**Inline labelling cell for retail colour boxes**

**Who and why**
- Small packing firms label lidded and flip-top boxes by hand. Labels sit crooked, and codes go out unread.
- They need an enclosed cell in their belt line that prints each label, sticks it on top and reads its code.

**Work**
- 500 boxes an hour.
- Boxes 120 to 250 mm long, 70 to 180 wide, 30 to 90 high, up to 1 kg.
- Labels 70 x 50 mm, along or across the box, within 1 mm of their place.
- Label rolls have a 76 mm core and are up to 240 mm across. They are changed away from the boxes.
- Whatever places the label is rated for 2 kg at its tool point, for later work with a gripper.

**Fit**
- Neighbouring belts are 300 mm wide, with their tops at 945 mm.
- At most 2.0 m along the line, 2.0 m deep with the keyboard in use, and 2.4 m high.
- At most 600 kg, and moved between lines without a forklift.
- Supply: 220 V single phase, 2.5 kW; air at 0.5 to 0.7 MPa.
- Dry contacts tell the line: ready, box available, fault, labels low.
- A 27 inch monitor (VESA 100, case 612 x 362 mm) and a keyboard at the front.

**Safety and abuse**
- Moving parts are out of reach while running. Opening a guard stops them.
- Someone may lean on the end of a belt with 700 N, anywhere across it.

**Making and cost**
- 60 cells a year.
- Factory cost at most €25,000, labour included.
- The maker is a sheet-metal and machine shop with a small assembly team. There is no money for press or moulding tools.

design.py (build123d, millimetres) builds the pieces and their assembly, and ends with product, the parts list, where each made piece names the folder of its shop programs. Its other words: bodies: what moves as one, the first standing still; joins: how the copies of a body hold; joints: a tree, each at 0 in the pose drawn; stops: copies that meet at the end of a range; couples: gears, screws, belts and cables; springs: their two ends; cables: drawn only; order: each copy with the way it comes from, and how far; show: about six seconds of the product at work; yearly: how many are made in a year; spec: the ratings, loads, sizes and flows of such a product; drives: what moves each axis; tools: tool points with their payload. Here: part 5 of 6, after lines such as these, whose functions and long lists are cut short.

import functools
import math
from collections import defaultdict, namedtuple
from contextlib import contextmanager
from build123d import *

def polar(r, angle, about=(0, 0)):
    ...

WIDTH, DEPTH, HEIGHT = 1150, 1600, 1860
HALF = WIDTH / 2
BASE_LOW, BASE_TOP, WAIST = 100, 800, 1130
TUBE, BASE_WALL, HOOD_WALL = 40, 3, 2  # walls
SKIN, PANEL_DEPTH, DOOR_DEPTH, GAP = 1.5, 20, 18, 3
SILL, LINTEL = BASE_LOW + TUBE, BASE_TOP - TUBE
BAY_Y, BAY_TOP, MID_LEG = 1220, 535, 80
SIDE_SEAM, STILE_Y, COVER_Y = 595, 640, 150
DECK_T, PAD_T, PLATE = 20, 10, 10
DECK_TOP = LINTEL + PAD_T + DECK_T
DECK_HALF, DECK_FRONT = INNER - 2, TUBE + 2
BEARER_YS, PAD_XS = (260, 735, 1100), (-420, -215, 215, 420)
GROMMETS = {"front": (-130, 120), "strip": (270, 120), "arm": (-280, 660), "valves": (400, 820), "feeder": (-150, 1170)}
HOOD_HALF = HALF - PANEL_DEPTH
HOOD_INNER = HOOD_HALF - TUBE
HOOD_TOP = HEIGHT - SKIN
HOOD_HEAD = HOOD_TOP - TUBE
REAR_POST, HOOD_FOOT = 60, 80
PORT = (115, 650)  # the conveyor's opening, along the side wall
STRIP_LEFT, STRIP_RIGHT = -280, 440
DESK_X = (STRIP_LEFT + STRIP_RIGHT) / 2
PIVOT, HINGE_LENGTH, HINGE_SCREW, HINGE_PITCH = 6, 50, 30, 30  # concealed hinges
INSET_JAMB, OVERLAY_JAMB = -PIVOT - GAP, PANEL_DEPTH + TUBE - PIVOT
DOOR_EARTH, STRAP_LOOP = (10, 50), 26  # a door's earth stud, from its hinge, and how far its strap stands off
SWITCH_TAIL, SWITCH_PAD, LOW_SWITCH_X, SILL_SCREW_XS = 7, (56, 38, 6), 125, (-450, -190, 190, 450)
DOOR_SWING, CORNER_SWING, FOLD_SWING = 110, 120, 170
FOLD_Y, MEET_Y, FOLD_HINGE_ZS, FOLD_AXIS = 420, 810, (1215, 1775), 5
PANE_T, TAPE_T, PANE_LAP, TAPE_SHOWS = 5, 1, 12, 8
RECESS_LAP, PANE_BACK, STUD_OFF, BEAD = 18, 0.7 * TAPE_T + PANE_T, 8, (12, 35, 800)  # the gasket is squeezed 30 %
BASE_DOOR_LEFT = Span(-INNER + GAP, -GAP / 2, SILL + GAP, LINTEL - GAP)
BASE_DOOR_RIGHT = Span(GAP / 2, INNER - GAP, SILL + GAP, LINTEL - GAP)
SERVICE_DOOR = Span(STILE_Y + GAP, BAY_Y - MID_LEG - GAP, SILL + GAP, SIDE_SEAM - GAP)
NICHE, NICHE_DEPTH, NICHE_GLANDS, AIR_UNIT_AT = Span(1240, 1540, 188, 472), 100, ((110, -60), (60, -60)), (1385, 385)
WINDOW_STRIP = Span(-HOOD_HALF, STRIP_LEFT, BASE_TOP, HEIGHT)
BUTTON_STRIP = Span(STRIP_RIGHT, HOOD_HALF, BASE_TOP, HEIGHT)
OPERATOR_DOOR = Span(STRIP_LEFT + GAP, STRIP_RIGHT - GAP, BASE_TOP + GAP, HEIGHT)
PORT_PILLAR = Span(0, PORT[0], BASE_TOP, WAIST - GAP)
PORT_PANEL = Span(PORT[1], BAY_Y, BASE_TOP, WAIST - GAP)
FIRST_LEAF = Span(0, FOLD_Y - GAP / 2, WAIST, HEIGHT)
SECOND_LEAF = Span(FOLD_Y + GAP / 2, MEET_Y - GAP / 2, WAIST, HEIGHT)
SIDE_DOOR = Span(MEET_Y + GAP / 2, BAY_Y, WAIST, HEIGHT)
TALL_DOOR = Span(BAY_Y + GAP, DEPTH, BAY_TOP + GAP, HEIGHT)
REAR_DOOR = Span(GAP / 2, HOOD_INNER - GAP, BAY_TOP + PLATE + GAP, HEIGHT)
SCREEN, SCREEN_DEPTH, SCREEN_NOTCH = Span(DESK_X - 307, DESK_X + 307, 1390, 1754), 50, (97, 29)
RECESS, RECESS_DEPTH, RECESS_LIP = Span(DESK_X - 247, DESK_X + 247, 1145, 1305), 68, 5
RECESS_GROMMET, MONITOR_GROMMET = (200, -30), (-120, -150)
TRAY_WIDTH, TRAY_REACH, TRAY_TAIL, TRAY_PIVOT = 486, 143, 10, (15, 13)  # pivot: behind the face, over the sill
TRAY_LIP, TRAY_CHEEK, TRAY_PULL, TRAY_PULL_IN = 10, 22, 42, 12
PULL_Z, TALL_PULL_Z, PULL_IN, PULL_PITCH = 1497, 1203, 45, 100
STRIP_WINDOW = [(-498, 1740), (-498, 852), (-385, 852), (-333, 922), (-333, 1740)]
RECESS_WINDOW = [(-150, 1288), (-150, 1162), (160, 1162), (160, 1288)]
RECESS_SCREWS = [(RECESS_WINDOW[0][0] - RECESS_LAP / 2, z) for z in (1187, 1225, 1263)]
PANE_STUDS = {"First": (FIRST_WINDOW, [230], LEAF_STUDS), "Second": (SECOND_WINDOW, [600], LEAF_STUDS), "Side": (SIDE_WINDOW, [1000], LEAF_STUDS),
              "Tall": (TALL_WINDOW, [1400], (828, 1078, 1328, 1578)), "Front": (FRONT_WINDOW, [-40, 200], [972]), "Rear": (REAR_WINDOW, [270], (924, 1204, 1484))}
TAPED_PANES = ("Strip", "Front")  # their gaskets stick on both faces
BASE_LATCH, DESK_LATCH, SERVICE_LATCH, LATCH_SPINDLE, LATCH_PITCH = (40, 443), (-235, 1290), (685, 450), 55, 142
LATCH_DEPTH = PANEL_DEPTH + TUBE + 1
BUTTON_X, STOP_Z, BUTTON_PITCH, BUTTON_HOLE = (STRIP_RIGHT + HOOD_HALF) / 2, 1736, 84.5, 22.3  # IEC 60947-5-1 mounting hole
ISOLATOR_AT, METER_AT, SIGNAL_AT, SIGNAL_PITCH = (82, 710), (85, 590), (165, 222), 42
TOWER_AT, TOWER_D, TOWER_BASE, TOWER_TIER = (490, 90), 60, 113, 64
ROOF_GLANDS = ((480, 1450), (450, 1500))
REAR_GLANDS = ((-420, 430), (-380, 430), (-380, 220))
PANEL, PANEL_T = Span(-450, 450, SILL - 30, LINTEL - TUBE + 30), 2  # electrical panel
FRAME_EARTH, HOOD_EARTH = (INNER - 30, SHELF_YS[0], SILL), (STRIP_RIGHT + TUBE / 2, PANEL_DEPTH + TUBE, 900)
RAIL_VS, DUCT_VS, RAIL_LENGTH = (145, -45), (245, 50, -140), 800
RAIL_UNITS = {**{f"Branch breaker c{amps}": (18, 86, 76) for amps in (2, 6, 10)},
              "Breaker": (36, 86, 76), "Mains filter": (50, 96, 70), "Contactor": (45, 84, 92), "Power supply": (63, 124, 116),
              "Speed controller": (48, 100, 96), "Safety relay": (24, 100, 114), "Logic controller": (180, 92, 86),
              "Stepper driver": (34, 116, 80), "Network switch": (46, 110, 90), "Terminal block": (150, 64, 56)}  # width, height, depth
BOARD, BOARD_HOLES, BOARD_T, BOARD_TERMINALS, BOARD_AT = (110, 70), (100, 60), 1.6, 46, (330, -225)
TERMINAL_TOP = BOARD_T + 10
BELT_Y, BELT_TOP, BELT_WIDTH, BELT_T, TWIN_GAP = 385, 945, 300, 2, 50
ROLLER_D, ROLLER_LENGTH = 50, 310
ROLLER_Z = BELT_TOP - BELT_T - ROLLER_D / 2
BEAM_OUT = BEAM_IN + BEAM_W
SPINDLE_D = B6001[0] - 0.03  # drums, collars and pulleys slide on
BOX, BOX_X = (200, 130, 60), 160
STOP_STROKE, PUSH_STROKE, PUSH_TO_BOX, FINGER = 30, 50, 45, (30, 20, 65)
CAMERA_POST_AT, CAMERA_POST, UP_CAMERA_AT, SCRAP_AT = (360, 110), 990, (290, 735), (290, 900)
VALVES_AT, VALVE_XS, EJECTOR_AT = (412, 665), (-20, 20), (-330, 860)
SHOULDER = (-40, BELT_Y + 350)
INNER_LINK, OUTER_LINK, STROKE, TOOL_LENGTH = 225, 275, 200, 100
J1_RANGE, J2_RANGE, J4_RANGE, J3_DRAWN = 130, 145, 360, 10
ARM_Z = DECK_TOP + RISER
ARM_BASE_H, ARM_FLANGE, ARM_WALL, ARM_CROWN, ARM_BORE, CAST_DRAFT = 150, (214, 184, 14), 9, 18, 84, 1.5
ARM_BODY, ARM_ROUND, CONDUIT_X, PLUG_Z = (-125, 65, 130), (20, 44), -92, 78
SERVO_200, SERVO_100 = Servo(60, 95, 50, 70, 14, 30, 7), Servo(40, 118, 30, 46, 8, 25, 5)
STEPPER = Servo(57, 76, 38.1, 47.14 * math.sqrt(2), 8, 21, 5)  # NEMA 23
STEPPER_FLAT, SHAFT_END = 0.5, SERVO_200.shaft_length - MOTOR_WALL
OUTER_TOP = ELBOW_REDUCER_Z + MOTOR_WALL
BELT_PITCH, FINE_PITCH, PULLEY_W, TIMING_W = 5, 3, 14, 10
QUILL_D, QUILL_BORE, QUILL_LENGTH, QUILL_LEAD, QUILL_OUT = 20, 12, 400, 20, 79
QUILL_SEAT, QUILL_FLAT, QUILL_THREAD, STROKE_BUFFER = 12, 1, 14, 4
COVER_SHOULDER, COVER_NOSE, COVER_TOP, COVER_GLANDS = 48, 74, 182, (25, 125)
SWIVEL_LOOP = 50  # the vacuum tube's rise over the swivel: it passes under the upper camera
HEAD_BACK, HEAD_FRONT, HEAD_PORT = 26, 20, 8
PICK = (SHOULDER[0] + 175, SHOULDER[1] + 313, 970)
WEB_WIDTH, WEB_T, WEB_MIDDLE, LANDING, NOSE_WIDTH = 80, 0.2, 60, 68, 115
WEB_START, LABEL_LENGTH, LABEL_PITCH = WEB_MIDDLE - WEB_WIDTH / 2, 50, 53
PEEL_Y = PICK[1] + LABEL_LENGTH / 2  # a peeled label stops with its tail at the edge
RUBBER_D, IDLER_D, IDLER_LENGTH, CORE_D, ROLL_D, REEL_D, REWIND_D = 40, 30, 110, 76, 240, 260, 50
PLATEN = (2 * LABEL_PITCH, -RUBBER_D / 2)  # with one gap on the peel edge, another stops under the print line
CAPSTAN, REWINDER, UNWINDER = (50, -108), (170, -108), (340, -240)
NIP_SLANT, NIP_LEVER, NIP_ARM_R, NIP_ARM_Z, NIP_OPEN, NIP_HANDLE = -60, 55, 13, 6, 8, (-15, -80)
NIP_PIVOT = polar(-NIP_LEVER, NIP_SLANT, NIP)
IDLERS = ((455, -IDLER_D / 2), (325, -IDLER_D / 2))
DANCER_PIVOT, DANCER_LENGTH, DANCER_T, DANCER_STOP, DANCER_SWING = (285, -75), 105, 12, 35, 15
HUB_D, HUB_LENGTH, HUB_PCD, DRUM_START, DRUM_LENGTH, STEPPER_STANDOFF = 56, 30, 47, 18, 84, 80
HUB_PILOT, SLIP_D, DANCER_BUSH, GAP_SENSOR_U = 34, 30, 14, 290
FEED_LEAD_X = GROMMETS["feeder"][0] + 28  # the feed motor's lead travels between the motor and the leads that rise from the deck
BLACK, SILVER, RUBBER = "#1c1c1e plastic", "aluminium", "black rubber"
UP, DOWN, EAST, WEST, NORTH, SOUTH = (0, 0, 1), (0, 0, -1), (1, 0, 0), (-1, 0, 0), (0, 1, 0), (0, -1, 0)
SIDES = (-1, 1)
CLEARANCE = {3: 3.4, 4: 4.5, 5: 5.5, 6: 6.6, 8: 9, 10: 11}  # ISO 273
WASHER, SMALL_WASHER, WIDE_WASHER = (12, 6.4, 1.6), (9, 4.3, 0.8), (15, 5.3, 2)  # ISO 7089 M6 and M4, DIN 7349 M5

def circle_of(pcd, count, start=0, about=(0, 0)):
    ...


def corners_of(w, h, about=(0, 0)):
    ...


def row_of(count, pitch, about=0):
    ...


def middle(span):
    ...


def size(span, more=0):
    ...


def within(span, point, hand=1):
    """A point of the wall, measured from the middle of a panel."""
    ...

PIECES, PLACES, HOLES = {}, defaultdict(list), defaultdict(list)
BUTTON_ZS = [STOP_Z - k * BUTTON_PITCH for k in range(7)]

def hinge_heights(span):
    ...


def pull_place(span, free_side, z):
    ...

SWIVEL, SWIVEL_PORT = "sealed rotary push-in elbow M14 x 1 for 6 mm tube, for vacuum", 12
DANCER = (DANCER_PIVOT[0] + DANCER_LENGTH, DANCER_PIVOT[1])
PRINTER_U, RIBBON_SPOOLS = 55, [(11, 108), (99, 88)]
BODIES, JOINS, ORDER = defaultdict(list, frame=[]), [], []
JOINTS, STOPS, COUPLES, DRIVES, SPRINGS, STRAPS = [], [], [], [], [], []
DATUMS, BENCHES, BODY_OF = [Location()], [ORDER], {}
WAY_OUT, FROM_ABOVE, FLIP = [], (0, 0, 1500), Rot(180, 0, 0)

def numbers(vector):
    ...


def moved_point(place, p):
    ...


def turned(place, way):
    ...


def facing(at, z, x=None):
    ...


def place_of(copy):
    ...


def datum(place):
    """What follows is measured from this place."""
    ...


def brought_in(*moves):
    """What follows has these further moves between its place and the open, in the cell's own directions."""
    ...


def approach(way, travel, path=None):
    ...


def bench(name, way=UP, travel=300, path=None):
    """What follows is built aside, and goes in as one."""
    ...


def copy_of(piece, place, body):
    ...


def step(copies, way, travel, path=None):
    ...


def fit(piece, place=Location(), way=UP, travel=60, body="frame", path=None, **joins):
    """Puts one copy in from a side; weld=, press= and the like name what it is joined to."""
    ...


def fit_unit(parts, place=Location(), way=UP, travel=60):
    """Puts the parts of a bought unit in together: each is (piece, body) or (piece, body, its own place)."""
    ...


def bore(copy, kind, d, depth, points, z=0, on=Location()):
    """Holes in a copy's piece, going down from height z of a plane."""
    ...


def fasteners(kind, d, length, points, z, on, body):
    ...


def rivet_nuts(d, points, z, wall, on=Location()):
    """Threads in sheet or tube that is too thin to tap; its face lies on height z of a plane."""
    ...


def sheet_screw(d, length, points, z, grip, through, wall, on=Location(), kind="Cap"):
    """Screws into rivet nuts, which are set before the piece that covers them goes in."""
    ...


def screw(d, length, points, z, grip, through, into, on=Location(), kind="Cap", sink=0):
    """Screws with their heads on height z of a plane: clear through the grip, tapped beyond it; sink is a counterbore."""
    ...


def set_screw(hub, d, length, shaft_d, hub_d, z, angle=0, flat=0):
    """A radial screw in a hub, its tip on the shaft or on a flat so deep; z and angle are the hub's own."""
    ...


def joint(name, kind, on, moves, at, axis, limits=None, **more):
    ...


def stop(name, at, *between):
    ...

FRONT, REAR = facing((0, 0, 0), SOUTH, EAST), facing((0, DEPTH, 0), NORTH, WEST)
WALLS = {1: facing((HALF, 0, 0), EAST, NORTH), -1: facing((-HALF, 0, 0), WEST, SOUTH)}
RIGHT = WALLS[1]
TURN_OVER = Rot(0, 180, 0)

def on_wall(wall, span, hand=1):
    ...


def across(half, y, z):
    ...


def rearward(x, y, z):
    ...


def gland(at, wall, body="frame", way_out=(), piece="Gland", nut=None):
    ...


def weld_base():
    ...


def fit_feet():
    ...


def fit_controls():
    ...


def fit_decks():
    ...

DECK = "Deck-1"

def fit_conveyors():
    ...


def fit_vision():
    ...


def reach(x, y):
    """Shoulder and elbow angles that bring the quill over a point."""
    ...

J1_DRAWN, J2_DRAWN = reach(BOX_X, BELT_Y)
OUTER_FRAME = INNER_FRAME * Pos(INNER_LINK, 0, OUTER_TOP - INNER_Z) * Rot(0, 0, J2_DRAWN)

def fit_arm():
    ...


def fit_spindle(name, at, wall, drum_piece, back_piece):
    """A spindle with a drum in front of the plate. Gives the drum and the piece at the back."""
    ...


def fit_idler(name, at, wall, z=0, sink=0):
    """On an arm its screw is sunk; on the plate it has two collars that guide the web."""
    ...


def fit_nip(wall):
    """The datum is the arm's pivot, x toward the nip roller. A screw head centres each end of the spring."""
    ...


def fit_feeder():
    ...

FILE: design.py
def fit_feeder_works(wall):
    body = "drawer"
    peel = fit("Peel plate", body=body)
    screw(4, 20, [(u, PLATE / 2) for u in (24, 42)], PLATE, PLATE, wall, peel, FLIP)
    landing = fit("Landing plate", facing((-1 - LANDING / 2, 0, 0), NORTH, UP), body=body)
    screw(4, 20, [(u, 7) for u in row_of(2, 40, -1 - LANDING / 2)], PLATE, PLATE, wall, landing, FLIP)
    fit_spindle("platen", PLATEN, wall, "Rubber roller", "Spindle collar")
    capstan, driving = fit_spindle("label feed", CAPSTAN, wall, "Rubber roller", "Slip pulley")
    rewind, driven = fit_spindle("rewinder", REWINDER, wall, "Rewind drum", "Slip pulley")
    band = fit("Slip belt", Pos(*CAPSTAN, 2.5 - PLATE - HUB_LENGTH - PULLEY_W), "wound", body=body)
    # The belt slips by a fifth or more, and so keeps the liner taut
    COUPLES.append({"follows": "rewinder", "drive": "label feed", "between": [driven, driving], "belt": band})
    for name, at in zip(("first idler", "second idler"), IDLERS):
        fit_idler(name, at, wall)
    with datum(Pos(*polar(45, 90, UNWINDER))):
        bore(wall, "tap", 8, PLATE, [(0, 0)])
        fit("Reel brake", way=DOWN, travel=40, body=body)
    with bench("dancer", UP, 140):
        arm = fit("Dancer arm", Pos(*DANCER_PIVOT, 0.2), body="dancer")
        fit("Dancer bush", Pos(*DANCER_PIVOT, 0.2), body="dancer", press=arm)
        fit_idler("dancer roller", DANCER, arm, DANCER_T + 0.2, 6.5)
    for u in (0, DANCER_STOP):
        at = (DANCER_PIVOT[0] + u, DANCER_PIVOT[1])
        pin = fit("Dancer pin", Pos(*at), body=body)
        screw(6, 16, [(at[0], -at[1])], PLATE, PLATE, wall, pin, FLIP)
    joint("dancer", "hinge", body, "dancer", (*DANCER_PIVOT, DANCER_T / 2), UP, (0, DANCER_SWING))
    for end in (0, DANCER_SWING):
        stop("dancer", end, arm, pin)
    fit_spindle("unwinder", UNWINDER, wall, "Reel hub", "Spindle collar")
    with datum(Pos(*CAPSTAN, -PLATE - STEPPER_STANDOFF)):
        coupling = fit("Feed coupling", Pos(0, 0, 10), DOWN, 30, "label feed")
        set_screw(coupling, 4, 5, SPINDLE_D, 25, 20, 90)
        seats = circle_of(STEPPER.pcd, 4, 45)
        posts = [fit("Motor standoff", Pos(*p), DOWN, 90, body) for p in seats]
        for p, post in zip(seats, posts):
            screw(4, 20, [p], STEPPER_STANDOFF + PLATE, PLATE, wall, post)
        motor = fit_unit([("Feed motor", body), ("Feed rotor", "label feed")], way=DOWN)
        for p, post in zip(seats, posts):
            screw(4, 12, [(p[0], -p[1])], STEPPER.flange, STEPPER.flange, motor[0], post, FLIP)
        set_screw(coupling, 4, 6, STEPPER.shaft, 25, 5, 90, STEPPER_FLAT)
    with datum(Pos(*NIP_PIVOT) * Rot(0, 0, NIP_SLANT)):
        fit_nip(wall)
    DRIVES.append({"joint": "label feed", "by": motor, "rated": 1, "peak": 1.9, "speed": 570})
    printer, *_ = fit_unit([("Print module", body), *[("Ribbon roll", body, Pos(*p, DRUM_START)) for p in RIBBON_SPOOLS]], Pos(PLATEN[0], 0), NORTH)
    screw(5, 20, corners_of(150, 70, (PLATEN[0] + PRINTER_U, -100)), PLATE, PLATE, wall, printer, FLIP)
    sensor = fit("Gap sensor", Pos(GAP_SENSOR_U, 0), body=body)
    screw(4, 16, [(GAP_SENSOR_U, v) for v in row_of(2, 22)], PLATE, PLATE, wall, sensor, FLIP)
    fit("Label web", Pos(0, 0, WEB_MIDDLE), "threaded", body=body, rests=[peel, sensor])  # it runs taut from roll to rewinder, and turns what it passes


# ---------------------------------------------------------------- layout: hood and doors
def stud_places(name, span, hand):
    points, us, vs = PANE_STUDS[name]
    (u0, u1), (v0, v1) = ((min(c) - PANE_LAP - STUD_OFF, max(c) + PANE_LAP + STUD_OFF) for c in zip(*points))
    return [within(span, p, hand) for p in [(u, v) for u in us for v in (v0, v1)] + [(u, v) for u in (u0, u1) for v in vs]]


def glaze(name, frame, studs=(), hand=1, hinge_edge=0):
    """Gasket and pane behind a panel whose face is the datum, held by nuts on weld studs. Where hinges reach over it, the pane is slipped under them at a slant."""
    def behind(depth, t):
        return Pos(0, 0, -depth - t) if hand > 0 else Pos(0, 0, -depth) * TURN_OVER
    body, seats = BODY_OF[frame], [Pos(*p, -SKIN) * FLIP for p in studs]
    if seats:
        JOINS.extend([stud, frame, "weld"] for stud in step([copy_of("Pane stud", seat, body) for seat in seats], DOWN, 30))
    tape = fit(f"{name} gasket", behind(SKIN, TAPE_T), DOWN, 30, body, glue=[frame] if name in TAPED_PANES else [])
    sheet = fit(f"{name} pane", behind(SKIN + PANE_BACK - PANE_T, PANE_T), DOWN, 30, body, glue=tape)
    if hinge_edge:
        side = math.copysign(1, hinge_edge)
        tilt = {"at": moved_point(DATUMS[-1], (hinge_edge - side * 24, 0, -SKIN)), "axis": turned(DATUMS[-1], (0, -side, 0)), "angle": 5}
        BENCHES[-1][-2:] = [{"put": s["put"], "turn": tilt, **approach(None, 0, [(-side * 50, 0, -4.4), (0, 0, -60)])} for s in BENCHES[-1][-2:]]
    if seats:
        step([copy_of("Pane nut", seat, body) for seat in seats], DOWN, 30)
    return tape, sheet


def glaze_door(name, leaf, span, hand=1, hinge_side=0):
    glaze(name, leaf, stud_places(name, span, hand), hand, hinge_side * size(span)[0] / 2)


def glaze_recess(box):
    """Three screws hold the pane's left edge, where there is no room for studs."""
    right = RECESS_WINDOW[2][0] + RECESS_LAP + STUD_OFF
    tape, sheet = glaze("Recess", box, [within(RECESS, (right, z)) for _, z in RECESS_SCREWS[::2]])
    body, seats, back = BODY_OF[box], [within(RECESS, p) for p in RECESS_SCREWS], SKIN + PANE_BACK
    for copy, d in ((box, CLEARANCE[4]), (tape, 5), (sheet, 5)):
        bore(copy, "clear", d, back, seats)
    fasteners("Button", 4, 12, seats, 0, Location(), body)
    for piece, depth in (("Washer m4", back + SMALL_WASHER[2]), ("Nut m4", back + SMALL_WASHER[2] + 3.2)):
        step([copy_of(piece, Pos(*p, -depth), body) for p in seats], DOWN, 20)


def fit_beads(post, jamb):
    """The tubes behind the window strip leave no room for studs: a bar on each holds the pane."""
    wide, deep, long = BEAD
    low = (STRIP_WINDOW[0][1] + STRIP_WINDOW[1][1] - long) / 2
    for s, x, carrier in ((1, -HOOD_INNER, post), (-1, STRIP_LEFT - TUBE, jamb)):
        bead = fit("Strip bead", Pos(x + s * wide / 2, SKIN + PANE_BACK + deep / 2, low), NORTH)
        face = facing((x, PANEL_DEPTH + 13, low + long / 2), (s, 0, 0), UP)
        sheet_screw(4, 20, [(u, 0) for u in row_of(3, 340)], wide, wide, bead, carrier, face, "Button")


def fit_hood():
    """Gives the posts and rails that the doors hang on and shut against."""
    t = TUBE / 2
    x, y, head = HOOD_HALF - t, PANEL_DEPTH + t, HOOD_TOP - t
    front, mid, rear, rails, feet = {}, {}, {}, {}, []
    with bench("hood", UP, 1400):
        sill = fit("Hood sill", across(HOOD_INNER, y, BASE_TOP + t))
        jambs = [fit("Hood jamb", Pos(u, y, BASE_TOP + TUBE), weld=sill) for u in (STRIP_LEFT - t, STRIP_RIGHT + t)]
        for s in SIDES:
            out = (s, 0, 0)
            front[s] = fit("Hood corner post", Pos(s * x, y, BASE_TOP), out, weld=sill)
            waist = fit("Waist rail", rearward(s * x, y + t, WAIST + t), out, weld=front[s])
            mid[s] = fit("Hood corner post", Pos(s * x, BAY_Y - y, BASE_TOP) * Rot(0, 0, 180), out, weld=waist)
            stile = fit("Port stile", Pos(s * x, PORT[1] + t, BASE_TOP), out, weld=waist)
            rails[s] = fit("Hood side rail", rearward(s * x, PANEL_DEPTH, head), weld=[front[s], mid[s]])
            rear[s] = fit("Hood rear post" if s > 0 else "Hood left rear post", Pos(s * x, DEPTH - REAR_POST / 2, BAY_TOP + PLATE), NORTH, weld=rails[s])
            for v, held in ((DECK_FRONT + HOOD_FOOT / 2, [front[s], sill]), (BAY_Y - HOOD_FOOT / 2, mid[s])):
                at = (s * (DECK_HALF - HOOD_FOOT / 2), v)
                feet.append((fit("Hood foot", Pos(*at, DECK_TOP), DOWN, weld=held), at))
            fit("Port pillar", on_wall(WALLS[s], PORT_PILLAR, s), out, weld=front[s])
            fit("Port panel", on_wall(WALLS[s], PORT_PANEL, s), out, weld=[stile, mid[s]])
        rails["front"] = fit("Hood cross rail", across(HOOD_INNER, y, head), weld=[rails[-1], rails[1], *jambs])
        rails["middle"] = fit("Hood cross rail", across(HOOD_INNER, DEPTH / 2 + 100, head), weld=[rails[-1], rails[1]])
        rails["rear"] = fit("Hood cross rail", across(HOOD_INNER, DEPTH - y, head), weld=rear.values())
        rear_sill = fit("Rear sill", Pos(0, DEPTH - t, BAY_TOP), DOWN, weld=rear.values())
        fit("Earth stud", facing(HOOD_EARTH, NORTH, EAST), NORTH, weld=jambs[1])
        fit("Button strip", on_wall(FRONT, BUTTON_STRIP), SOUTH, weld=[front[1], sill])
        with datum(on_wall(FRONT, WINDOW_STRIP)):
            glaze("Strip", fit("Window strip", weld=[front[-1], sill]))
        fit_beads(front[-1], jambs[0])
    for foot, at in feet:
        screw(8, 25, [at], BASE_TOP, BASE_TOP - DECK_TOP, foot, DECK)
    sheet_screw(6, 20, [(u, DEPTH - t - 10) for u in SILL_SCREW_XS], BAY_TOP + PLATE, PLATE, rear_sill, "Bay cross rail-3")
    for z, piece in zip(BUTTON_ZS, ["Emergency stop", *["Selector"] * 2, *["Push button"] * 4]):
        with datum(FRONT * Pos(BUTTON_X, z)):
            for layer, part in enumerate(["Legend plate", *["Stop collar"] * (z == STOP_Z), piece]):
                fit(part, Pos(0, 0, layer))
            fit("Contact block", Pos(0, 0, -SKIN), DOWN, 70)
    return front, mid, rear, jambs[1], rails

def fit_roof(rails):
    x = HOOD_HALF - TUBE / 2
    with datum(Pos(0, 0, HEIGHT)):
        with bench("roof", UP, 60):
            roof = fit("Roof", Pos(0, 0, -SKIN))
            tiers = [(f"{colour} tier", "frame", Pos(0, 0, TOWER_BASE + k * TOWER_TIER)) for k, colour in enumerate(("Green", "Amber", "Red"))]
            fit_unit([("Tower base", "frame"), *tiers], Pos(*TOWER_AT))
            fit("Gland nut", Pos(*TOWER_AT, -SKIN - 6), DOWN)
            for at in ROOF_GLANDS:
                gland(at, SKIN)
        for s in SIDES:
            sheet_screw(4, 10, [(s * x, v) for v in row_of(4, 440, DEPTH / 2)], 0, SKIN, roof, rails[s], kind="Button")
        for rail in ("front", "middle", "rear"):
            sheet_screw(4, 10, [(0, place_of(rails[rail]).position.Y)], 0, SKIN, roof, rails[rail], kind="Button")


def hinge_places(span, side):
    return [Pos(side * (size(span)[0] / 2 - PIVOT), v, -PIVOT) * Rot(0, 0, 90 + 90 * side) for v in hinge_heights(span)]


def fit_target(switch, leaf):
    """Bonded to a masked spot inside the leaf, so that it can't be taken off to cheat the switch (ISO 14119)."""
    return fit("Door target", DATUMS[-1].inverse() * place_of(switch), DOWN, body=BODY_OF[leaf], glue=leaf)


@contextmanager
def hung(name, piece, span, side, style, post, catch, swing=DOOR_SWING, **more):
    """A door is welded to its hinges, fitted out on the bench, and screwed to its post."""
    jamb = INSET_JAMB if style == "Inset" else OVERLAY_JAMB
    places, brackets, clear = hinge_places(span, side), [], 60 if span.v1 < BASE_TOP else 0
    joint(name, "hinge", "frame", name, tuple(places[0].position), (0, side, 0), (0, swing), **more)
    with bench(name, UP, 150):
        leaf = fit(piece, body=name)
        for place in places:
            bracket, wing = fit_unit([(f"{style} hinge bracket", "frame"), (f"{style} hinge leaf", name)], place, DOWN)
            JOINS.append([wing, leaf, "weld"])  # spot welds
            brackets.append(bracket)
        fit("Earth stud", place * Pos(*DOOR_EARTH, PIVOT - SKIN) * FLIP, DOWN, body=name, weld=leaf)
        yield leaf
        striker = fit_target(catch, leaf) if catch in HIGH_SWITCHES else leaf
    # The earth strap loops to the hinge's far screw, so that it bends on three diameters or more with the door wide open.
    loop, lug = max(jamb, DOOR_EARTH[0]) + STRAP_LOOP, (-HINGE_PITCH / 2, PIVOT - HINGE_SCREW)
    strap = [(name, (*DOOR_EARTH, -8)), ("frame", (loop, DOOR_EARTH[1], -8)), ("frame", (loop, *lug)), ("frame", (jamb + 5, *lug))]
    STRAPS.append([(body, moved_point(DATUMS[-1] * place, p)) for body, p in strap])
    for place, bracket in zip(places, brackets):
        seats = [(v, PIVOT - HINGE_SCREW) for v in row_of(2, HINGE_PITCH)]
        with brought_in(turned(DATUMS[-1], (-side * 20, 0, 0)), turned(DATUMS[-1], (0, 0, -45)), turned(DATUMS[-1], (-side * clear, 0, -1)), FROM_ABOVE):
            sheet_screw(4, 12, seats, jamb + 3, 3, bracket, post, place * Plane.YZ.location, "Button")
    stop(name, 0, striker, catch)


def fit_latch(name, leaf, at, handle="Latch handle"):
    lever = f"{name} latch"
    with datum(Pos(*at)):
        housing, _, grip = fit_unit([("Latch housing", name), ("Latch lock", name), (handle, lever, Pos(0, LATCH_SPINDLE))], travel=90)
        screw(4, 6, [(0, v) for v in row_of(2, LATCH_PITCH)], SKIN, SKIN, leaf, housing, FLIP, "Button")
        joint(lever, "hinge", name, lever, (0, LATCH_SPINDLE, 0), UP, (0, 90), holds_by="hand")
    return grip


def fit_cam(handle, at):
    with datum(Pos(at[0], at[1] + LATCH_SPINDLE, -LATCH_DEPTH - 3)), brought_in(FROM_ABOVE):
        cam = fit("Latch cam", way=DOWN, travel=16, body=BODY_OF[handle])
        screw(4, 10, [(0, 0)], 1.5, 1.5, cam, handle, FLIP, "Button")


def fit_pull(name, leaf, at):
    sheet_screw(3, 10, [(at[0], v) for v in row_of(2, PULL_PITCH, at[1])], 3, 3, fit("Door pull", Pos(*at), body=name), leaf, kind="Button")


SWITCH_SEATS = [(0, -depth) for depth in row_of(2, 20, PANEL_DEPTH + TUBE / 2)]
PAST_SWITCH = ((0, -10, 0), (0, 0, 200))
HIGH_SWITCHES, LOW_SWITCHES = [], []


def door_switch(u, rail):
    """Under the hood's top rail; the wall is the datum."""
    switch = fit("Door switch", Pos(u, HOOD_HEAD), travel=80)
    with brought_in(*[turned(DATUMS[-1], move) for move in PAST_SWITCH]):
        sheet_screw(4, 16, SWITCH_SEATS, SWITCH_TAIL, SWITCH_TAIL, switch, rail, Pos(u, HOOD_HEAD) * Plane.XZ.location, "Button")
    HIGH_SWITCHES.append(switch)
    return switch


def low_switch(u, v, seat, length):
    """The tall doors are held and watched at their lower free corner too, so that they can't be twisted open."""
    with datum(Pos(u, v) * Rot(0, 0, 180)):
        LOW_SWITCHES.append(fit("Door switch", travel=80))
        with brought_in(*[turned(DATUMS[-1], move) for move in PAST_SWITCH]):
            screw(4, length, SWITCH_SEATS, SWITCH_TAIL, SWITCH_TAIL, LOW_SWITCHES[-1], seat, Plane.XZ.location, "Button")


def sill_switch(u):
    """On a pad on the rear sill, low enough for the drawer to pass over it."""
    t, sill = SWITCH_PAD[2], facing((u, BAY_TOP + PLATE, -TUBE), NORTH, EAST)
    with bench(f"sill switch {len(LOW_SWITCHES)}", UP, 80):
        seat = fit("Switch pad", sill)
        low_switch(u, BAY_TOP + PLATE + t, seat, 12)
    screw(4, 12, [(x, -10) for x in row_of(2, 40)], t, t, seat, "Rear sill-1", sill, "Button")


def magnet_catch(u, mullion):
    rivet_nuts(4, [(u, 300)], -PANEL_DEPTH, mullion)
    return fit("Magnet catch", Pos(u, 300, -PANEL_DEPTH))


def fit_desk(name, leaf):
    """Monitor, keyboard recess and tray; the door's face is the datum."""
    screen, recess = Pos(*within(OPERATOR_DOOR, middle(SCREEN))), Pos(*within(OPERATOR_DOOR, middle(RECESS)))
    housing = fit("Monitor box", screen * Pos(0, 0, -SKIN - SCREEN_DEPTH) * TURN_OVER, DOWN, body=name, weld=leaf)
    with datum(recess * Pos(0, 0, -RECESS_DEPTH)):
        box = fit("Recess box", way=DOWN, body=name, weld=leaf)
        glaze_recess(box)
        fit("Small grommet", Pos(*RECESS_GROMMET), travel=100, body=name, snap=box)
    fit("Monitor grommet", DATUMS[-1].inverse() * place_of(housing) * Pos(*MONITOR_GROMMET), DOWN, body=name, snap=housing)
    monitor = fit("Monitor", screen, travel=80, body=name)
    screw(4, 10, corners_of(100, 100), SKIN + SCREEN_DEPTH, SKIN, housing, monitor, screen * FLIP, "Button")  # VESA 100
    w, h = size(RECESS)
    behind, over = TRAY_PIVOT
    with datum(recess * facing((0, h / 2 + RECESS_LIP, 0), SOUTH, EAST)):
        seats = [(u, over - behind - 10 - 6) for u in (-225, 120)]
        bore(box, "clear", CLEARANCE[4], SKIN, seats)
        with brought_in((0, -200, 0)):
            catches = [fit("Magnet catch", Pos(*p), travel=20, body=name) for p in seats]
        step([copy_of("Nut m4", Pos(*p, -SKIN - 3.2), name) for p in seats], DOWN, 20, [(0, 0, -20), (0, -200, 0)])
    with datum(recess * facing((0, SKIN - h / 2, -behind), NORTH, EAST)):
        with bench("tray", SOUTH, 60):
            tray = fit("Keyboard tray", body="tray")
            pull = fit("Tray pull", Pos(0, TRAY_PULL_IN - TRAY_REACH, -SKIN), DOWN, body="tray")
            screw(3, 6, [(u, TRAY_PULL_IN - TRAY_REACH) for u in row_of(2, TRAY_PULL)], 0, SKIN, tray, pull, kind="Button")
        for s in SIDES:
            with datum(facing((s * w / 2, 0, over - SKIN), (-s, 0, 0))), brought_in((0, 0, 30), (0, -300, 0)):
                pivot = fit("Tray pivot", travel=15, body=name)
            with datum(facing((s * w / 2, 0, over - SKIN), (-s, 0, 0))):
                screw(4, 10, [(0, 0)], SKIN, SKIN, box, pivot, FLIP, "Button")
        keyboard, _ = fit_unit([("Keyboard", "tray"), ("Key set", "tray", Pos(0, 0, 13))], Pos(-62, -62))
        JOINS.append([keyboard, tray, "glue"])  # adhesive pads
        # The mouse is laid in the recess before the tray folds up
        fit("Mouse", Pos(168, -62, 2), body="tray", rests=fit("Mouse mat", Pos(168, -66), body="tray", glue=tray))
        joint("tray", "hinge", name, "tray", (0, 0, over - SKIN), WEST, (0, 90), holds_by="hand")
        stop("tray", 0, tray, leaf)
        stop("tray", 90, tray, catches[0])


def hang_base_doors():
    right_open = {"right base door latch": 90, "right base door": DOOR_SWING}
    with datum(FRONT):
        catches = [magnet_catch(11.5 * s, "Mullion-3") for s in SIDES]
        with datum(Pos(*middle(BASE_DOOR_LEFT))), hung("left base door", "Left base door", BASE_DOOR_LEFT, -1, "Inset", "Front leg-1", catches[0], after=right_open) as leaf:
            fit("Door tongue", Pos(size(BASE_DOOR_LEFT)[0] / 2 + 6, 180, -DOOR_DEPTH - SKIN), DOWN, body=BODY_OF[leaf], weld=leaf)
    with datum(RIGHT):
        catches.append(magnet_catch(STILE_Y + 11.5, "Mullion-2"))
    for wall, name, span, post, catch, at, handle in ((FRONT, "right base door", BASE_DOOR_RIGHT, "Front leg-2", catches[1], BASE_LATCH, "Latch handle"),
                                                      (RIGHT, "service door", SERVICE_DOOR, "Middle leg-2", catches[2], SERVICE_LATCH, "Raised latch handle")):
        with datum(on_wall(wall, span)):
            with hung(name, name.capitalize(), span, 1, "Inset", post, catch, after={f"{name} latch": 90}) as leaf:
                lever = fit_latch(name, leaf, within(span, at), handle)
            fit_cam(lever, within(span, at))


def hang_hood_doors(front, mid, rear, jamb, rails):
    with datum(FRONT):
        name, switch = "operator door", door_switch(STRIP_LEFT + 30, rails["front"])
        with datum(Pos(*middle(OPERATOR_DOOR))):
            with hung(name, "Operator door", OPERATOR_DOOR, 1, "Inset", jamb, switch, after={f"{name} latch": 90}) as leaf:
                fit_desk(name, leaf)
                glaze_door("Front", leaf, OPERATOR_DOOR)
                lever = fit_latch(name, leaf, within(OPERATOR_DOOR, DESK_LATCH))
            fit_cam(lever, within(OPERATOR_DOOR, DESK_LATCH))
    for s, side in ((1, "right"), (-1, "left")):
        with datum(WALLS[s]):
            hang_side_doors(s, side, front[s], mid[s], rear[s], rails[s])
        with datum(REAR):
            name, switch = f"{side} rear door", door_switch(-s * 22, rails["rear"])
            sill_switch(-s * LOW_SWITCH_X)
            with datum(on_wall(Location(), REAR_DOOR, -s) * Rot(0, 0, 90 + 90 * s)), hung(name, "Rear door", REAR_DOOR, 1, "Inset", rear[s], switch) as leaf:
                glaze_door("Rear", leaf, REAR_DOOR)
                fit_pull(name, leaf, pull_place(REAR_DOOR, -1, middle(REAR_DOOR)[1]))
                fit_target(LOW_SWITCHES[-1], leaf)


def hang_side_doors(s, side, front, mid, rear, rail):
    low_switch(s * (TALL_DOOR.u0 + 18), BAY_TOP + PLATE, "Bay deck-1", 16)
    for kind, span, post, z, swing in (("side", SIDE_DOOR, mid, PULL_Z, DOOR_SWING), ("tall", TALL_DOOR, rear, TALL_PULL_Z, CORNER_SWING)):
        name, switch = f"{side} {kind} door", door_switch(s * (span.u0 + 18), rail)
        with datum(on_wall(Location(), span, s)), hung(name, name.capitalize(), span, s, "Overlay", post, switch, swing) as leaf:
            glaze_door(kind.capitalize(), leaf, span, s, s)
            fit_pull(name, leaf, pull_place(span, -s, z))
            if span is TALL_DOOR:
                fit_target(LOW_SWITCHES[-1], leaf)

    # The two front leaves fold on each other.
    name, folding = f"{side} first leaf", f"{side} second leaf"
    switches = [door_switch(s * (span.u1 - 18), rail) for span in (FIRST_LEAF, SECOND_LEAF)]
    with datum(on_wall(Location(), FIRST_LEAF, s)), hung(name, name.capitalize(), FIRST_LEAF, -s, "Overlay", front, switches[0], CORNER_SWING) as leaf:
        glaze_door("First", leaf, FIRST_LEAF, s, -s)
        with datum(Pos(*within(FIRST_LEAF, middle(SECOND_LEAF), s))), bench(folding, UP, 60):
            second = fit(folding.capitalize(), body=folding)
            glaze_door("Second", second, SECOND_LEAF, s)
            fit_pull(folding, second, pull_place(SECOND_LEAF, s, PULL_Z))
            striker = fit_target(switches[1], second)
        for z in FOLD_HINGE_ZS:
            with datum(Pos(*within(FIRST_LEAF, (FOLD_Y, z), s)) * Rot(0, 0, 90 - 90 * s)):
                wings = fit_unit([("Butt hinge pin leaf", name), ("Butt hinge eye leaf", folding)], Pos(0, 0, FOLD_AXIS))
                for u, wing, skin in zip((-14, 14), wings, (leaf, second)):
                    seats = [(u, v) for v in row_of(2, 36)]
                    for copy in (wing, skin):
                        bore(copy, "clear", CLEARANCE[4], 2.5 + SKIN, seats, 2.5)
                    fasteners("Button", 4, 10, seats, 2.5, Location(), BODY_OF[skin])
                    step([copy_of("Nut m4", Pos(*p, -SKIN - 3.2), BODY_OF[skin]) for p in seats], DOWN, 20)
        joint(folding, "hinge", name, folding, (*within(FIRST_LEAF, (FOLD_Y, FOLD_HINGE_ZS[0]), s), FOLD_AXIS), (0, -s, 0), (0, FOLD_SWING))
        stop(folding, 0, striker, switches[1])


weld_base()
fit_feet()
fit_controls()
hang_base_doors()
fit_decks()
fit_conveyors()
fit_feeder()
fit_arm()
fit_vision()
HOOD = fit_hood()
hang_hood_doors(*HOOD)
fit_roof(HOOD[-1])


# ---------------------------------------------------------------- layout: cables and tubes
CABLES = []
AIR, DATA, LIVE, LOW_VOLTS, EARTH = "#2f6fd0 plastic", "#3a9a58 plastic", "#7a3a22 plastic", "#28408c plastic", "green and yellow plastic"
NEUTRAL, RETURN = "#6fb0e6 plastic", "white plastic"


def cable(d, *corners, finish=RUBBER, sleeve=0):
    """A lead through corners, each a point of the frame or (body, point); they are rounded to five diameters, its own or its sleeve's, where there is room."""
    stations = [(c[0], Vector(c[1])) if isinstance(c[0], str) else ("frame", Vector(c)) for c in corners]
    stations = [s for k, s in enumerate(stations) if k == 0 or (s[1] - stations[k - 1][1]).length > 0.1]
    through, last = [], len(stations) - 2
    for k, ((body_a, a), (body_b, b)) in enumerate(zip(stations, stations[1:])):
        way, bend = (b - a).normalized(), min(5 * (sleeve or d), (b - a).length * (0.9 if k in (0, last) else 0.48))
        through += [[body_a, numbers(a + way * bend * (k > 0)), numbers(way)], [body_b, numbers(b - way * bend * (k < last)), numbers(way)]]
    CABLES.append({"d": d, "finish": finish, "through": through})


def at_copy(copy, *points):
    return [(BODY_OF[copy], moved_point(place_of(copy), p)) for p in points]


def terminal(copy, side, pole=0):
    """A clamp on the upper or lower shoulder of a unit on the rail."""
    _, high, deep = RAIL_UNITS[copy.rpartition("-")[0]]
    return moved_point(place_of(copy), (12 * pole - 6, side * (high / 2 - 9), deep - 22))


def from_panel(copy, side, pole, x, y):
    """From a clamp forward to the plane y, and along the panel to x."""
    start = terminal(copy, side, pole)
    return start, (start[0], y, start[2]), (x, y, start[2])


def wire_panel():
    belt_breakers = [f"Branch breaker c2-{k}" for k in (1, 2, 3)]
    mains = [("Breaker-1", -1, 0, "Mains filter-1", -1, 1), ("Mains filter-1", 1, 0, "Contactor-2", 1, 1), ("Contactor-2", -1, 0, "Contactor-1", -1, 1),
             *[("Mains filter-1", 1, 1, f"Branch breaker c6-{k}", 1, 0) for k in (1, 2)],
             *[("Contactor-1", 1, 0, copy, 1, 0) for copy in ("Branch breaker c10-1", *belt_breakers)]]
    branches = [("Branch breaker c6-1", -1, 0, "Power supply-1", 1, 1),
                *[(copy, -1, 0, f"Speed controller-{k}", 1, 1) for k, copy in enumerate(belt_breakers, 1)]]
    links = [("Power supply-1", -1, 1, "Terminal block-1", 1, 3), ("Terminal block-1", 1, 2, "Logic controller-1", 1, 5),
             ("Terminal block-1", 1, 1, "Safety relay-1", 1, 1), ("Terminal block-1", 1, 0, "Network switch-1", 1, 1),
             ("Safety relay-1", -1, 1, "Stepper driver-1", 1, 1), ("Safety relay-1", -1, 0, "Logic controller-1", 1, 4), ("Safety relay-1", 1, 0, "Contactor-1", -1, 0),
             ("Safety relay-1", 1, 0, "Contactor-2", -1, 1), ("Logic controller-1", -1, -4, "Stepper driver-1", -1, 1),
             ("Logic controller-1", -1, -3, "Network switch-1", -1, 1), *[("Logic controller-1", 1, -4, f"Speed controller-{k}", -1, 1) for k in (1, 2, 3)]]
    for k, link in enumerate(mains + branches + links):
        d = 3.6 if link in mains else 2.6  # 2.5 mm2 behind the 16 A breaker, else 1 mm2
        a, b = terminal(*link[:3]), terminal(*link[3:])
        duct = min((middle(PANEL)[1] + v for v in DUCT_VS), key=lambda z: abs(z - a[2])) + 5 * (k % 5 - 2)
        lane = BEARER_YS[0] - TUBE / 2 - 10 - 5 * (k // 5)
        way = [a, (a[0], a[1] - 36, a[2]), (a[0], a[1] - 36, duct), (a[0], lane, duct), (b[0], lane, duct), (b[0], b[1] - 36, duct), (b[0], b[1] - 36, b[2]), b]
        for side, colour in zip(SIDES, (LOW_VOLTS, RETURN) if link in links else (LIVE, NEUTRAL)):
            cable(d, *[(x + 1.3 * side, y, z + 1.3 * side) for x, y, z in way], finish=colour)


def socket(copy, k):
    """The last corners into a socket of the computer or the arm controller."""
    z = 55 if copy == "Computer-1" else 85
    return at_copy(copy, (50 * (k - 2), -230 - 14 * k, z), (50 * (k - 2), -129, z))


def wire_base():
    x, z = -REAR_GLANDS[2][0], REAR_GLANDS[2][1]
    cable(11, (x, DEPTH + 40, z), (x, 1150, z), (485, 1150, z), (485, 82, z), (485, 82, 698), (HALF - 60, 82, 698))
    cable(9, *from_panel("Breaker-1", 1, 1, 440, 82), (440, 82, 722), (HALF - 60, 82, 722), finish=LIVE)
    cable(5, *from_panel("Branch breaker c6-2", -1, 1, 440, 98), (440, 98, METER_AT[1]), (HALF - 40, 98, METER_AT[1]), finish=LIVE)
    for copy, source, side, pole, s in (("Computer-1", "Branch breaker c6-2", -1, 0, 1), ("Arm controller-1", "Branch breaker c10-1", -1, 1, -1)):
        run, plug = from_panel(source, side, pole, s * 466, 100), socket(copy, 2 + 2 * s)
        cable(8, *run, (s * 466, 480, run[0][2]), (s * 466, 480, plug[0][1][2]), (s * 466, *plug[0][1][1:]), *plug)
    for copy, source, pole, s in (("Computer-1", "Network switch-1", 0, 1), ("Arm controller-1", "Safety relay-1", 0, -1)):
        run, plug = from_panel(source, -1, pole, s * 458, 108), socket(copy, 2 + s)
        cable(5, *run, (s * 458, 440, run[0][2]), (s * 458, 440, plug[0][1][2]), (s * 458, *plug[0][1][1:]), *plug, finish=DATA)
    cable(5, *socket("Computer-1", 0)[::-1], *socket("Arm controller-1", 4), finish=DATA)
    for s, fan in ((1, "Fan-1"), (-1, "Fan-2")):
        run, plug = from_panel("Terminal block-1", -1, 2 + s, s * 500, 116), at_copy(fan, (0, -58, 53), (0, -58, 25))
        cable(3, *run, (s * 500, plug[0][1][1], run[0][2]), *plug, finish=LOW_VOLTS)
    plug = at_copy("Relay board-1", (-BOARD_TERMINALS, 0, 114), (-BOARD_TERMINALS, 0, TERMINAL_TOP))
    cable(5, *from_panel("Logic controller-1", -1, 5, *plug[0][1][:2]), *plug, finish=LOW_VOLTS)
    cable(5, *at_copy("Relay board-1", (BOARD_TERMINALS, 0, TERMINAL_TOP), (BOARD_TERMINALS, 0, 65)), *at_copy("Signal strip-1", (0, 0, -80), (0, 0, -18)), finish=LOW_VOLTS)
    plug = at_copy("Signal strip-1", (-SIGNAL_PITCH, 0, -60), (-SIGNAL_PITCH, 0, -18))
    cable(5, *from_panel("Logic controller-1", 1, 3, *plug[0][1][:2]), *plug, finish=LOW_VOLTS)


def to_rear(copy, side, pole, grommet, shift, z):
    """From a clamp round the panel's side, and up through a grommet behind it to height z."""
    x, y = GROMMETS[grommet][0] + shift[0], GROMMETS[grommet][1] + shift[1]
    lane = math.copysign(474 + 2 * pole, x)
    run = from_panel(copy, side, pole, lane, 92)
    return *run, (lane, y, run[0][2]), (x, y, run[0][2]), (x, y, z)


def to_front(copy, side, pole, grommet, shift, z):
    x, y = GROMMETS[grommet][0] + shift[0], GROMMETS[grommet][1] + shift[1]
    return *from_panel(copy, side, pole, x, min(y, 114)), (x, y, LINTEL - TUBE), (x, y, z)


def wire_deck():
    z = DECK_TOP + 34
    for k, grommet, shift, way in ((1, "front", (-10, -6), [(-140, 450, z)]), (2, "front", (-10, 6), [(-280, 126, z), (-280, 320, z)]),
                                   (3, "strip", (10, 8), [(340, 166, z), (400, 260, z), (590, 260, z + 14), (660, 260, z + 6), (660, 450, z + 19)])):
        cable(7, *to_front(f"Speed controller-{k}", -1, 0, grommet, shift, z), *way, *at_copy(f"Gearmotor-{k}", (0, 0, -241), (0, 0, -185)))
    for k, grommet, shift in ((1, "arm", (-12, 8)), (2, "valves", (12, -8)), (3, "valves", (0, -14))):
        run, plug = to_rear("Logic controller-1", -1, k, grommet, shift, ROLLER_Z), moved_point(place_of(f"Box sensor-{k}"), (0, 7.5, 6))
        lane = BELT_Y + BEAM_OUT + 45
        cable(4, *run, (run[-1][0], lane, ROLLER_Z), (plug[0], lane, ROLLER_Z), (plug[0], lane, plug[2]), plug)
    for x in VALVE_XS:
        cable(4, *to_rear("Logic controller-1", -1, 0, "valves", (x / 2, 0), z + 4), *at_copy("Valve manifold-1", (x, 48, 38)), finish=LOW_VOLTS)
    for camera in ("Camera-1", "Camera-2"):
        cable(3, *at_copy(camera, (23, 5, 13), (40, 5, 13), (40, 5, 68)))
    cable(4, *to_rear("Logic controller-1", -1, -1, "arm", (-6, 15), z + 14), *at_copy("Ejector-1", (0, -100, 48), (0, -40, 48)), finish=LOW_VOLTS)
    cable(5, *to_rear("Network switch-1", -1, 1, "valves", (-12, -6), z - 11), *at_copy("Camera-2", (98, 0, 13), (23, 0, 13)), finish=DATA)
    cable(5, *to_front("Network switch-1", 1, 0, "front", (10, -8), z), (20, 112, z), (20, 112, 1112), (60, 176, 1130), *at_copy("Code reader-1", (-58, 0, -23), (-22, 0, -23)), finish=DATA)
    cable(6, *to_rear("Stepper driver-1", -1, 0, "feeder", (0, 0), 1060), (-200, 1330, 1060), ("drawer", (FEED_LEAD_X, 1330, 900)), ("drawer", (FEED_LEAD_X, PEEL_Y + CAPSTAN[0], PICK[2] + CAPSTAN[1])),
          *at_copy("Feed motor-1", (0, 0, -STEPPER.length)))
    power, data, pulses = (at_copy("Print module-1", (u, 175, -60), (u, 175, 7), (u, 148, 7)) for u in row_of(3, 25, PRINTER_U))
    for source, shift, ends in (("Safety relay-1", 12, power), ("Network switch-1", 6, data), ("Logic controller-1", -6, pulses),
                                ("Logic controller-1", -12, at_copy("Gap sensor-1", (0, 90, -60), (0, 90, 8), (0, 18, 8)))):
        cable(5, *to_rear(source, -1, 0, "feeder", (shift, 6), 1070), (shift - 200, 1350, 1070), ("drawer", (shift - 60, 1350, 1070)), *ends)
    cable(3, *to_front("Logic controller-1", -1, 4, "front", (12, 2), z - 10), (-118, 160, z - 10), (150, 160, z - 10), (150, 440, z - 10),
          *at_copy("Stop cylinder-1", (-5, 55, -49), (-5, 14, -49)))
    cable(3, *to_front("Logic controller-1", -1, 4, "front", (4, 12), z), (-126, 166, z), (0, 166, z), (0, 166, 1030),
          *at_copy("Pusher cylinder-1", (5, 40, -79), (5, 14, -79)))

    # Earth: from the cord to the panel's lug, and on to the terminal row, the frame, the deck, the hood and each door.
    stud, deck_lug = at_copy("Earth lug-1", (0, 12, 90), (0, 12, 2)), at_copy("Earth lug-2", (0, 12, 26), (0, 12, 2))
    cable(4, (HALF - 60, 82, 698), (490, 70, 680), (490, 70, 340), *stud, finish=EARTH)
    cable(3, *from_panel("Terminal block-1", -1, 4, 400, 150), *stud, finish=EARTH)
    cable(4, *stud[::-1], (FRAME_EARTH[0], 150, 200), *at_copy("Earth stud-1", (0, 0, 60), (0, 0, 16)), finish=EARTH)
    cable(4, *at_copy("Earth stud-1", (0, 0, 16), (0, 0, 60)), (FRAME_EARTH[0], 560, 170), (-440, 560, 170), *at_copy("Earth stud-2", (0, 0, 130), (0, 0, 16)), finish=EARTH)
    x, y = GROMMETS["strip"]
    cable(4, *stud[::-1], (432, 108, 400), (432, 108, 720), (x + 6, y + 16, 720), (x + 6, y + 16, 816), (x + 40, 152, 816), *deck_lug, finish=EARTH)
    x, y, z = HOOD_EARTH
    cable(4, *deck_lug[::-1], (x, y + 50, z), (x, y + 16, z), finish=EARTH)
    for strap in STRAPS:
        cable(3, *strap, finish=EARTH)

    # Air: the filter regulator feeds the manifold, and the manifold both cylinders and the ejector.
    (y, low), (lead_y, _) = [(middle(NICHE)[0] + u, middle(NICHE)[1] + v) for u, v in NICHE_GLANDS]
    run = from_panel("Safety relay-1", -1, 1, 470, 100)
    cable(6, *run, (470, 1000, run[0][2]), (420, 1120, low), (420, lead_y, low), (520, lead_y, low), *at_copy("Air unit-1", (50, -22, 20), (28, -22, 20)))
    cable(10, *at_copy("Air unit-1", (46, 0, 45), (112, 0, 60)), (HALF - 12, y, low), (400, y, low), (400, 830, low), (400, 830, 900), (505, 790, 900),
          (505, 790, 802), *at_copy("Valve manifold-1", (42, 70, 12), (42, 30, 12)))
    for k, x in enumerate(x for valve in VALVE_XS for x in row_of(2, 12, valve)):
        port = at_copy("Valve manifold-1", (x, -30, 12), (x, -110 - 12 * k, 12))
        if k < 2:
            ends = at_copy("Stop cylinder-1", (110, 0, -14 - 34 * k), (32, 0, -14 - 34 * k))
        else:
            ends = [(345 + 8 * k, 300, 802), (345 + 8 * k, 175, 802), (345 + 8 * k, 175, 990),
                    *at_copy("Pusher cylinder-1", (-80, 0, -12 - 56 * (k - 2)), (-32, 0, -12 - 56 * (k - 2)))]
        cable(6, *port, *ends, finish=AIR)
    cable(6, *at_copy("Valve manifold-1", (-55, 0, 11)), (120, VALVES_AT[1], 801), (120, 960, 801), *at_copy("Ejector-1", (0, 100, 16), (0, 40, 16)), finish=AIR)


def wire_hood():
    x, y = GROMMETS["strip"]
    z = DECK_TOP + 50
    for source, shift, u, block_no in (("Safety relay-1", (0, -14), 5, 1), ("Logic controller-1", (10, -8), -5, 7)):
        cable(5, *to_front(source, -1, 1, "strip", shift, z), (x + 50, 160, z), (BUTTON_X + u, 160, z), (BUTTON_X + u, 80, z + 80),
              *at_copy(f"Contact block-{block_no}", (u, 0, -78.5), (u, 0, -44)), finish=LOW_VOLTS)
    for k in range(2, 7):
        cable(3, *at_copy(f"Contact block-{k}", (-5, -6, -44), (-5, -6, -66)), *at_copy(f"Contact block-{k + 1}", (-5, 6, -66), (-5, 6, -44)), finish=LOW_VOLTS)

    # The door switches lie in series, round the top of the hood.
    ring = sorted(HIGH_SWITCHES, key=lambda copy: math.atan2(place_of(copy).position.X, DEPTH / 2 - place_of(copy).position.Y) % (2 * math.pi))
    cable(4, *to_front("Safety relay-1", -1, 0, "strip", (-10, -10), z + 10), (x + 50, 168, z + 10), (485, 168, z + 10), (485, 95, z + 90), (485, 95, HOOD_HEAD - 4),
          *at_copy(ring[0], (-5, -4, -90), (-5, -4, -58)))
    for a, b in zip(ring, ring[1:]):
        cable(4, *at_copy(a, (5, -4, -58), (5, -4, -90)), *at_copy(b, (-5, -4, -90), (-5, -4, -58)))

    # The lower ones lie in series with them, on a lead along the bay's front wall.
    chain = sorted(LOW_SWITCHES, key=lambda copy: place_of(copy).position.X)
    lane = (BAY_Y - 8, BAY_TOP + PLATE + 10)

    def to_lane(copy, side):
        lead = at_copy(copy, (5 * side, -4, -58), (5 * side, -4, -84 - 6 * side))
        return [*lead, (lead[1][1][0], *lane)]
    run = to_rear("Safety relay-1", -1, 0, "feeder", (0, -10), DECK_TOP + 24)
    cable(4, *run, (run[-1][0], BAY_Y + 20, run[-1][2]), (run[-1][0], BAY_Y + 20, 620), (-220, *lane), *to_lane(chain[0], -1)[::-1])
    for a, b in zip(chain, chain[1:]):
        cable(4, *to_lane(a, 1), *to_lane(b, -1)[::-1])

    # Monitor, keyboard and mouse: a loop at the door's hinge.
    door_body, hole = "operator door", (DESK_X + RECESS_GROMMET[0], middle(RECESS)[1] + RECESS_GROMMET[1])
    for n, (k, d) in enumerate(((None, 5), (1, 5), (2, 3), (2, 3))):
        u, v = x - 16 + 6 * n, y - 3 + 5 * n
        if k:
            start = socket("Computer-1", k)[::-1]
            start += [(start[1][1][0], 420, start[1][1][2]), (486 + 6 * n, 420, 190), (486 + 6 * n, v - 14, 190), (u, v - 14, 250)]
        else:
            start = from_panel("Branch breaker c6-2", -1, 1, u, v - 14)
        rise = [*start, (u, v - 14, 690), (u, v, 750),
                (u, v, z + 20), (x + 50, 176, z + 20), (445, 176, z + 20), (445, 120, 1040), (door_body, (395, 66, 1120))]
        if d == 5:
            ends = [(door_body, p) for p in ((345, 72, 1330), (DESK_X + 120, 95, 1330), (DESK_X + 120, 95, 1420), (DESK_X + 120, 28, 1420), (DESK_X + 120, 28, 1460))]
        else:
            lead = at_copy("Mouse-1", (0, 92, 56), (0, 72, 14), (0, 52, 14)) if n == 2 else at_copy("Keyboard-1", (225, 100, 30), (150, 85, 8), (150, 60, 8))
            ends = [(door_body, (hole[0] + 20, 60, 1120)), (door_body, (hole[0], 110, 1125)), (door_body, (hole[0], 110, hole[1])), (door_body, (hole[0], 50, hole[1])), *lead]
        cable(d, *rise, *ends)

    # Tower light and upper camera: out at the back, and in through the roof.
    for k, ((u, v), (gx, gy), source) in enumerate(zip(REAR_GLANDS, ROOF_GLANDS, ("Logic controller-1", "Network switch-1"))):
        run, top = from_panel(source, 1, 1, 462, 76 + 8 * k), HEIGHT + 98 - 16 * k
        ends = at_copy("Camera-1", (90, 0, 13), (23, 0, 13)) if k else [(gx, TOWER_AT[1], 1790), (*TOWER_AT, HEIGHT - 12)]
        cable(9 - k, *run, (462, 1040, run[0][2]), (-u, 1140, v), (-u, DEPTH + 60, v), (-u, DEPTH + 60, 700),
              (gx, DEPTH + 22, 1000), (gx, DEPTH + 22, HEIGHT + 20), (gx, gy + 60, top), (gx, gy, top), (gx, gy, 1790), (gx, BELT_Y + 100, 1790), *ends)


def wire_arm():
    x, y = GROMMETS["arm"]
    stub, outer = (SHOULDER[0] + CONDUIT_X, SHOULDER[1]), "outer link"
    mouth = (*stub, ARM_Z + ARM_BASE_H - ARM_CROWN)

    def on_link(*points):
        return [(outer, moved_point(OUTER_FRAME, p)) for p in points]
    for d, k, (u, v), copy, z in ((13, 2, (8, -6), "Arm connector-1", 30), (10, 3, (-7, -9), "Encoder connector-1", 12)):
        plug = at_copy(copy, (0, 0, 118 - u), (0, 0, 60))
        cable(d, *socket("Arm controller-1", k)[::-1], (x + u, y + v, 420), (x + u, y + v, 950), *plug)
        cable(d - 4, *at_copy(copy, (0, 0, -14), (0, 0, -32)), mouth)
        cable(5, *at_copy(copy, (0, 0, -14), (0, 0, -34)), *at_copy("Swing motor-1", *[(0, -SERVO_200.side / 2 - n, z - SERVO_200.length) for n in (27, 7)]))
    lug = at_copy("Earth lug-3", (0, 110, 18), (0, 40, 18), (0, 12, 3))
    cable(4, *at_copy("Earth stud-1", (0, 0, 16), (0, 0, 400)), (x + 8, y + 12, 540), (x + 8, y + 12, 950), *lug, finish=EARTH)

    # The sleeved harness arches from the base to the elbow cover, and carries the leads of J2 to J4 and the vacuum tube.
    under = (COVER_GLANDS[0], 0, COVER_TOP - 12)
    arch = [mouth, (*stub, ARM_Z + OUTER_TOP + 310), *on_link((COVER_GLANDS[0], 0, 310), under)]
    cable(16, *arch)
    for motor, servo in (("Swing motor-2", SERVO_200), ("Quill motor-1", SERVO_100), ("Quill motor-2", SERVO_100)):  # the first quill motor rolls
        for z in (12, 30):
            side, y_plug = (1 if servo is SERVO_200 else -1), -servo.side / 2 - 4
            cable(4, *on_link(under, (COVER_GLANDS[0], 12, 146), *[(46, 34, 146)] * (motor != "Quill motor-1")),
                  *at_copy(motor, (side * 28, y_plug, z - servo.length), (side * 7, y_plug, z - servo.length)))

    # Vacuum: ejector, bulkhead union, one unbroken tube to the rotary elbow, the quill's bore, and a loop that gives the pad its travel.
    top = QUILL_LENGTH - QUILL_SEAT - QUILL_OUT - J3_DRAWN + SWIVEL_PORT + SWIVEL_LOOP
    cable(6, *at_copy("Ejector-1", (0, -20, 62), (0, -20, 200)), *at_copy("Bulkhead union-1", (0, 0, 160), (0, 0, -2)), finish=AIR)
    cable(6, *at_copy("Bulkhead union-1", (0, 0, -8), (0, 0, -40)), *arch,
          *on_link((COVER_GLANDS[0], 0, 146), (46, -32, 146), (90, -32, 146),  # round the roll motor
                   (COVER_GLANDS[1], 0, 146), (COVER_GLANDS[1], 0, under[2]), (COVER_GLANDS[1], 0, COVER_TOP + 30)),
          ("swivel", moved_point(OUTER_FRAME, (COVER_GLANDS[1] + 20, 0, top))),
          *at_copy("Rotary elbow-1", (-46, 0, SWIVEL_PORT + SWIVEL_LOOP), (-46, 0, SWIVEL_PORT), (-10, 0, SWIVEL_PORT)), finish=AIR, sleeve=16)
    cable(6, *at_copy("Tube fitting-1", (0, 0, 6), (0, 0, 44)), *at_copy("Pad elbow-1", (HEAD_FRONT + 44, 0, 10), (8, 0, 10)), finish=AIR)


for wire in (wire_panel, wire_base, wire_deck, wire_hood, wire_arm):
    wire()


# ---------------------------------------------------------------- one cycle
PAD_Z = ARM_Z + OUTER_TOP - QUILL_OUT - J3_DRAWN - TOOL_LENGTH


def over(x, y, turn=0):
    shoulder, elbow = reach(x, y)
    shoulder, elbow = shoulder - J1_DRAWN, elbow - J2_DRAWN
    return {"shoulder": shoulder, "elbow": elbow, "roll": turn - shoulder - elbow, "swivel": shoulder + elbow - turn}


def convey(travel):
    turn = math.degrees(travel / (ROLLER_D / 2 + BELT_T))
    return {"box": travel, "station belt": turn, "infeed belt": -turn, "outfeed belt": -turn}


ON_BOX, INDEX = BELT_TOP + BOX[2] - PAD_Z, math.degrees(2 * LABEL_PITCH / RUBBER_D)

SHOW = [
    {"move": {**over(*PICK[:2]), "label feed": INDEX, "platen": INDEX, "unwinder": 25, "pusher": PUSH_TO_BOX}, "seconds": 0.9},
    {"move": {"lift": PICK[2] + WEB_T - PAD_Z}, "seconds": 0.4},
    {"move": {"lift": 0}, "seconds": 0.4},
    {"move": over(*UP_CAMERA_AT), "seconds": 0.5},
    {"move": over(BOX_X, BELT_Y, 90), "seconds": 0.6},
    {"move": {"lift": ON_BOX}, "seconds": 0.4},
    {"move": {"lift": ON_BOX - 5, "pad": 5}, "seconds": 0.2},
    {"move": {"lift": 0, "pad": 0, "pusher": 0, "stop": -STOP_STROKE}, "seconds": 0.5},
    {"move": {**convey(540), "roll": 0, "swivel": 0}, "seconds": 2, "steady": True},
]


def copies(shape, piece=None):
    part = shape if piece else shape()
    return [place * part for place in PLACES[piece or shape.piece]]
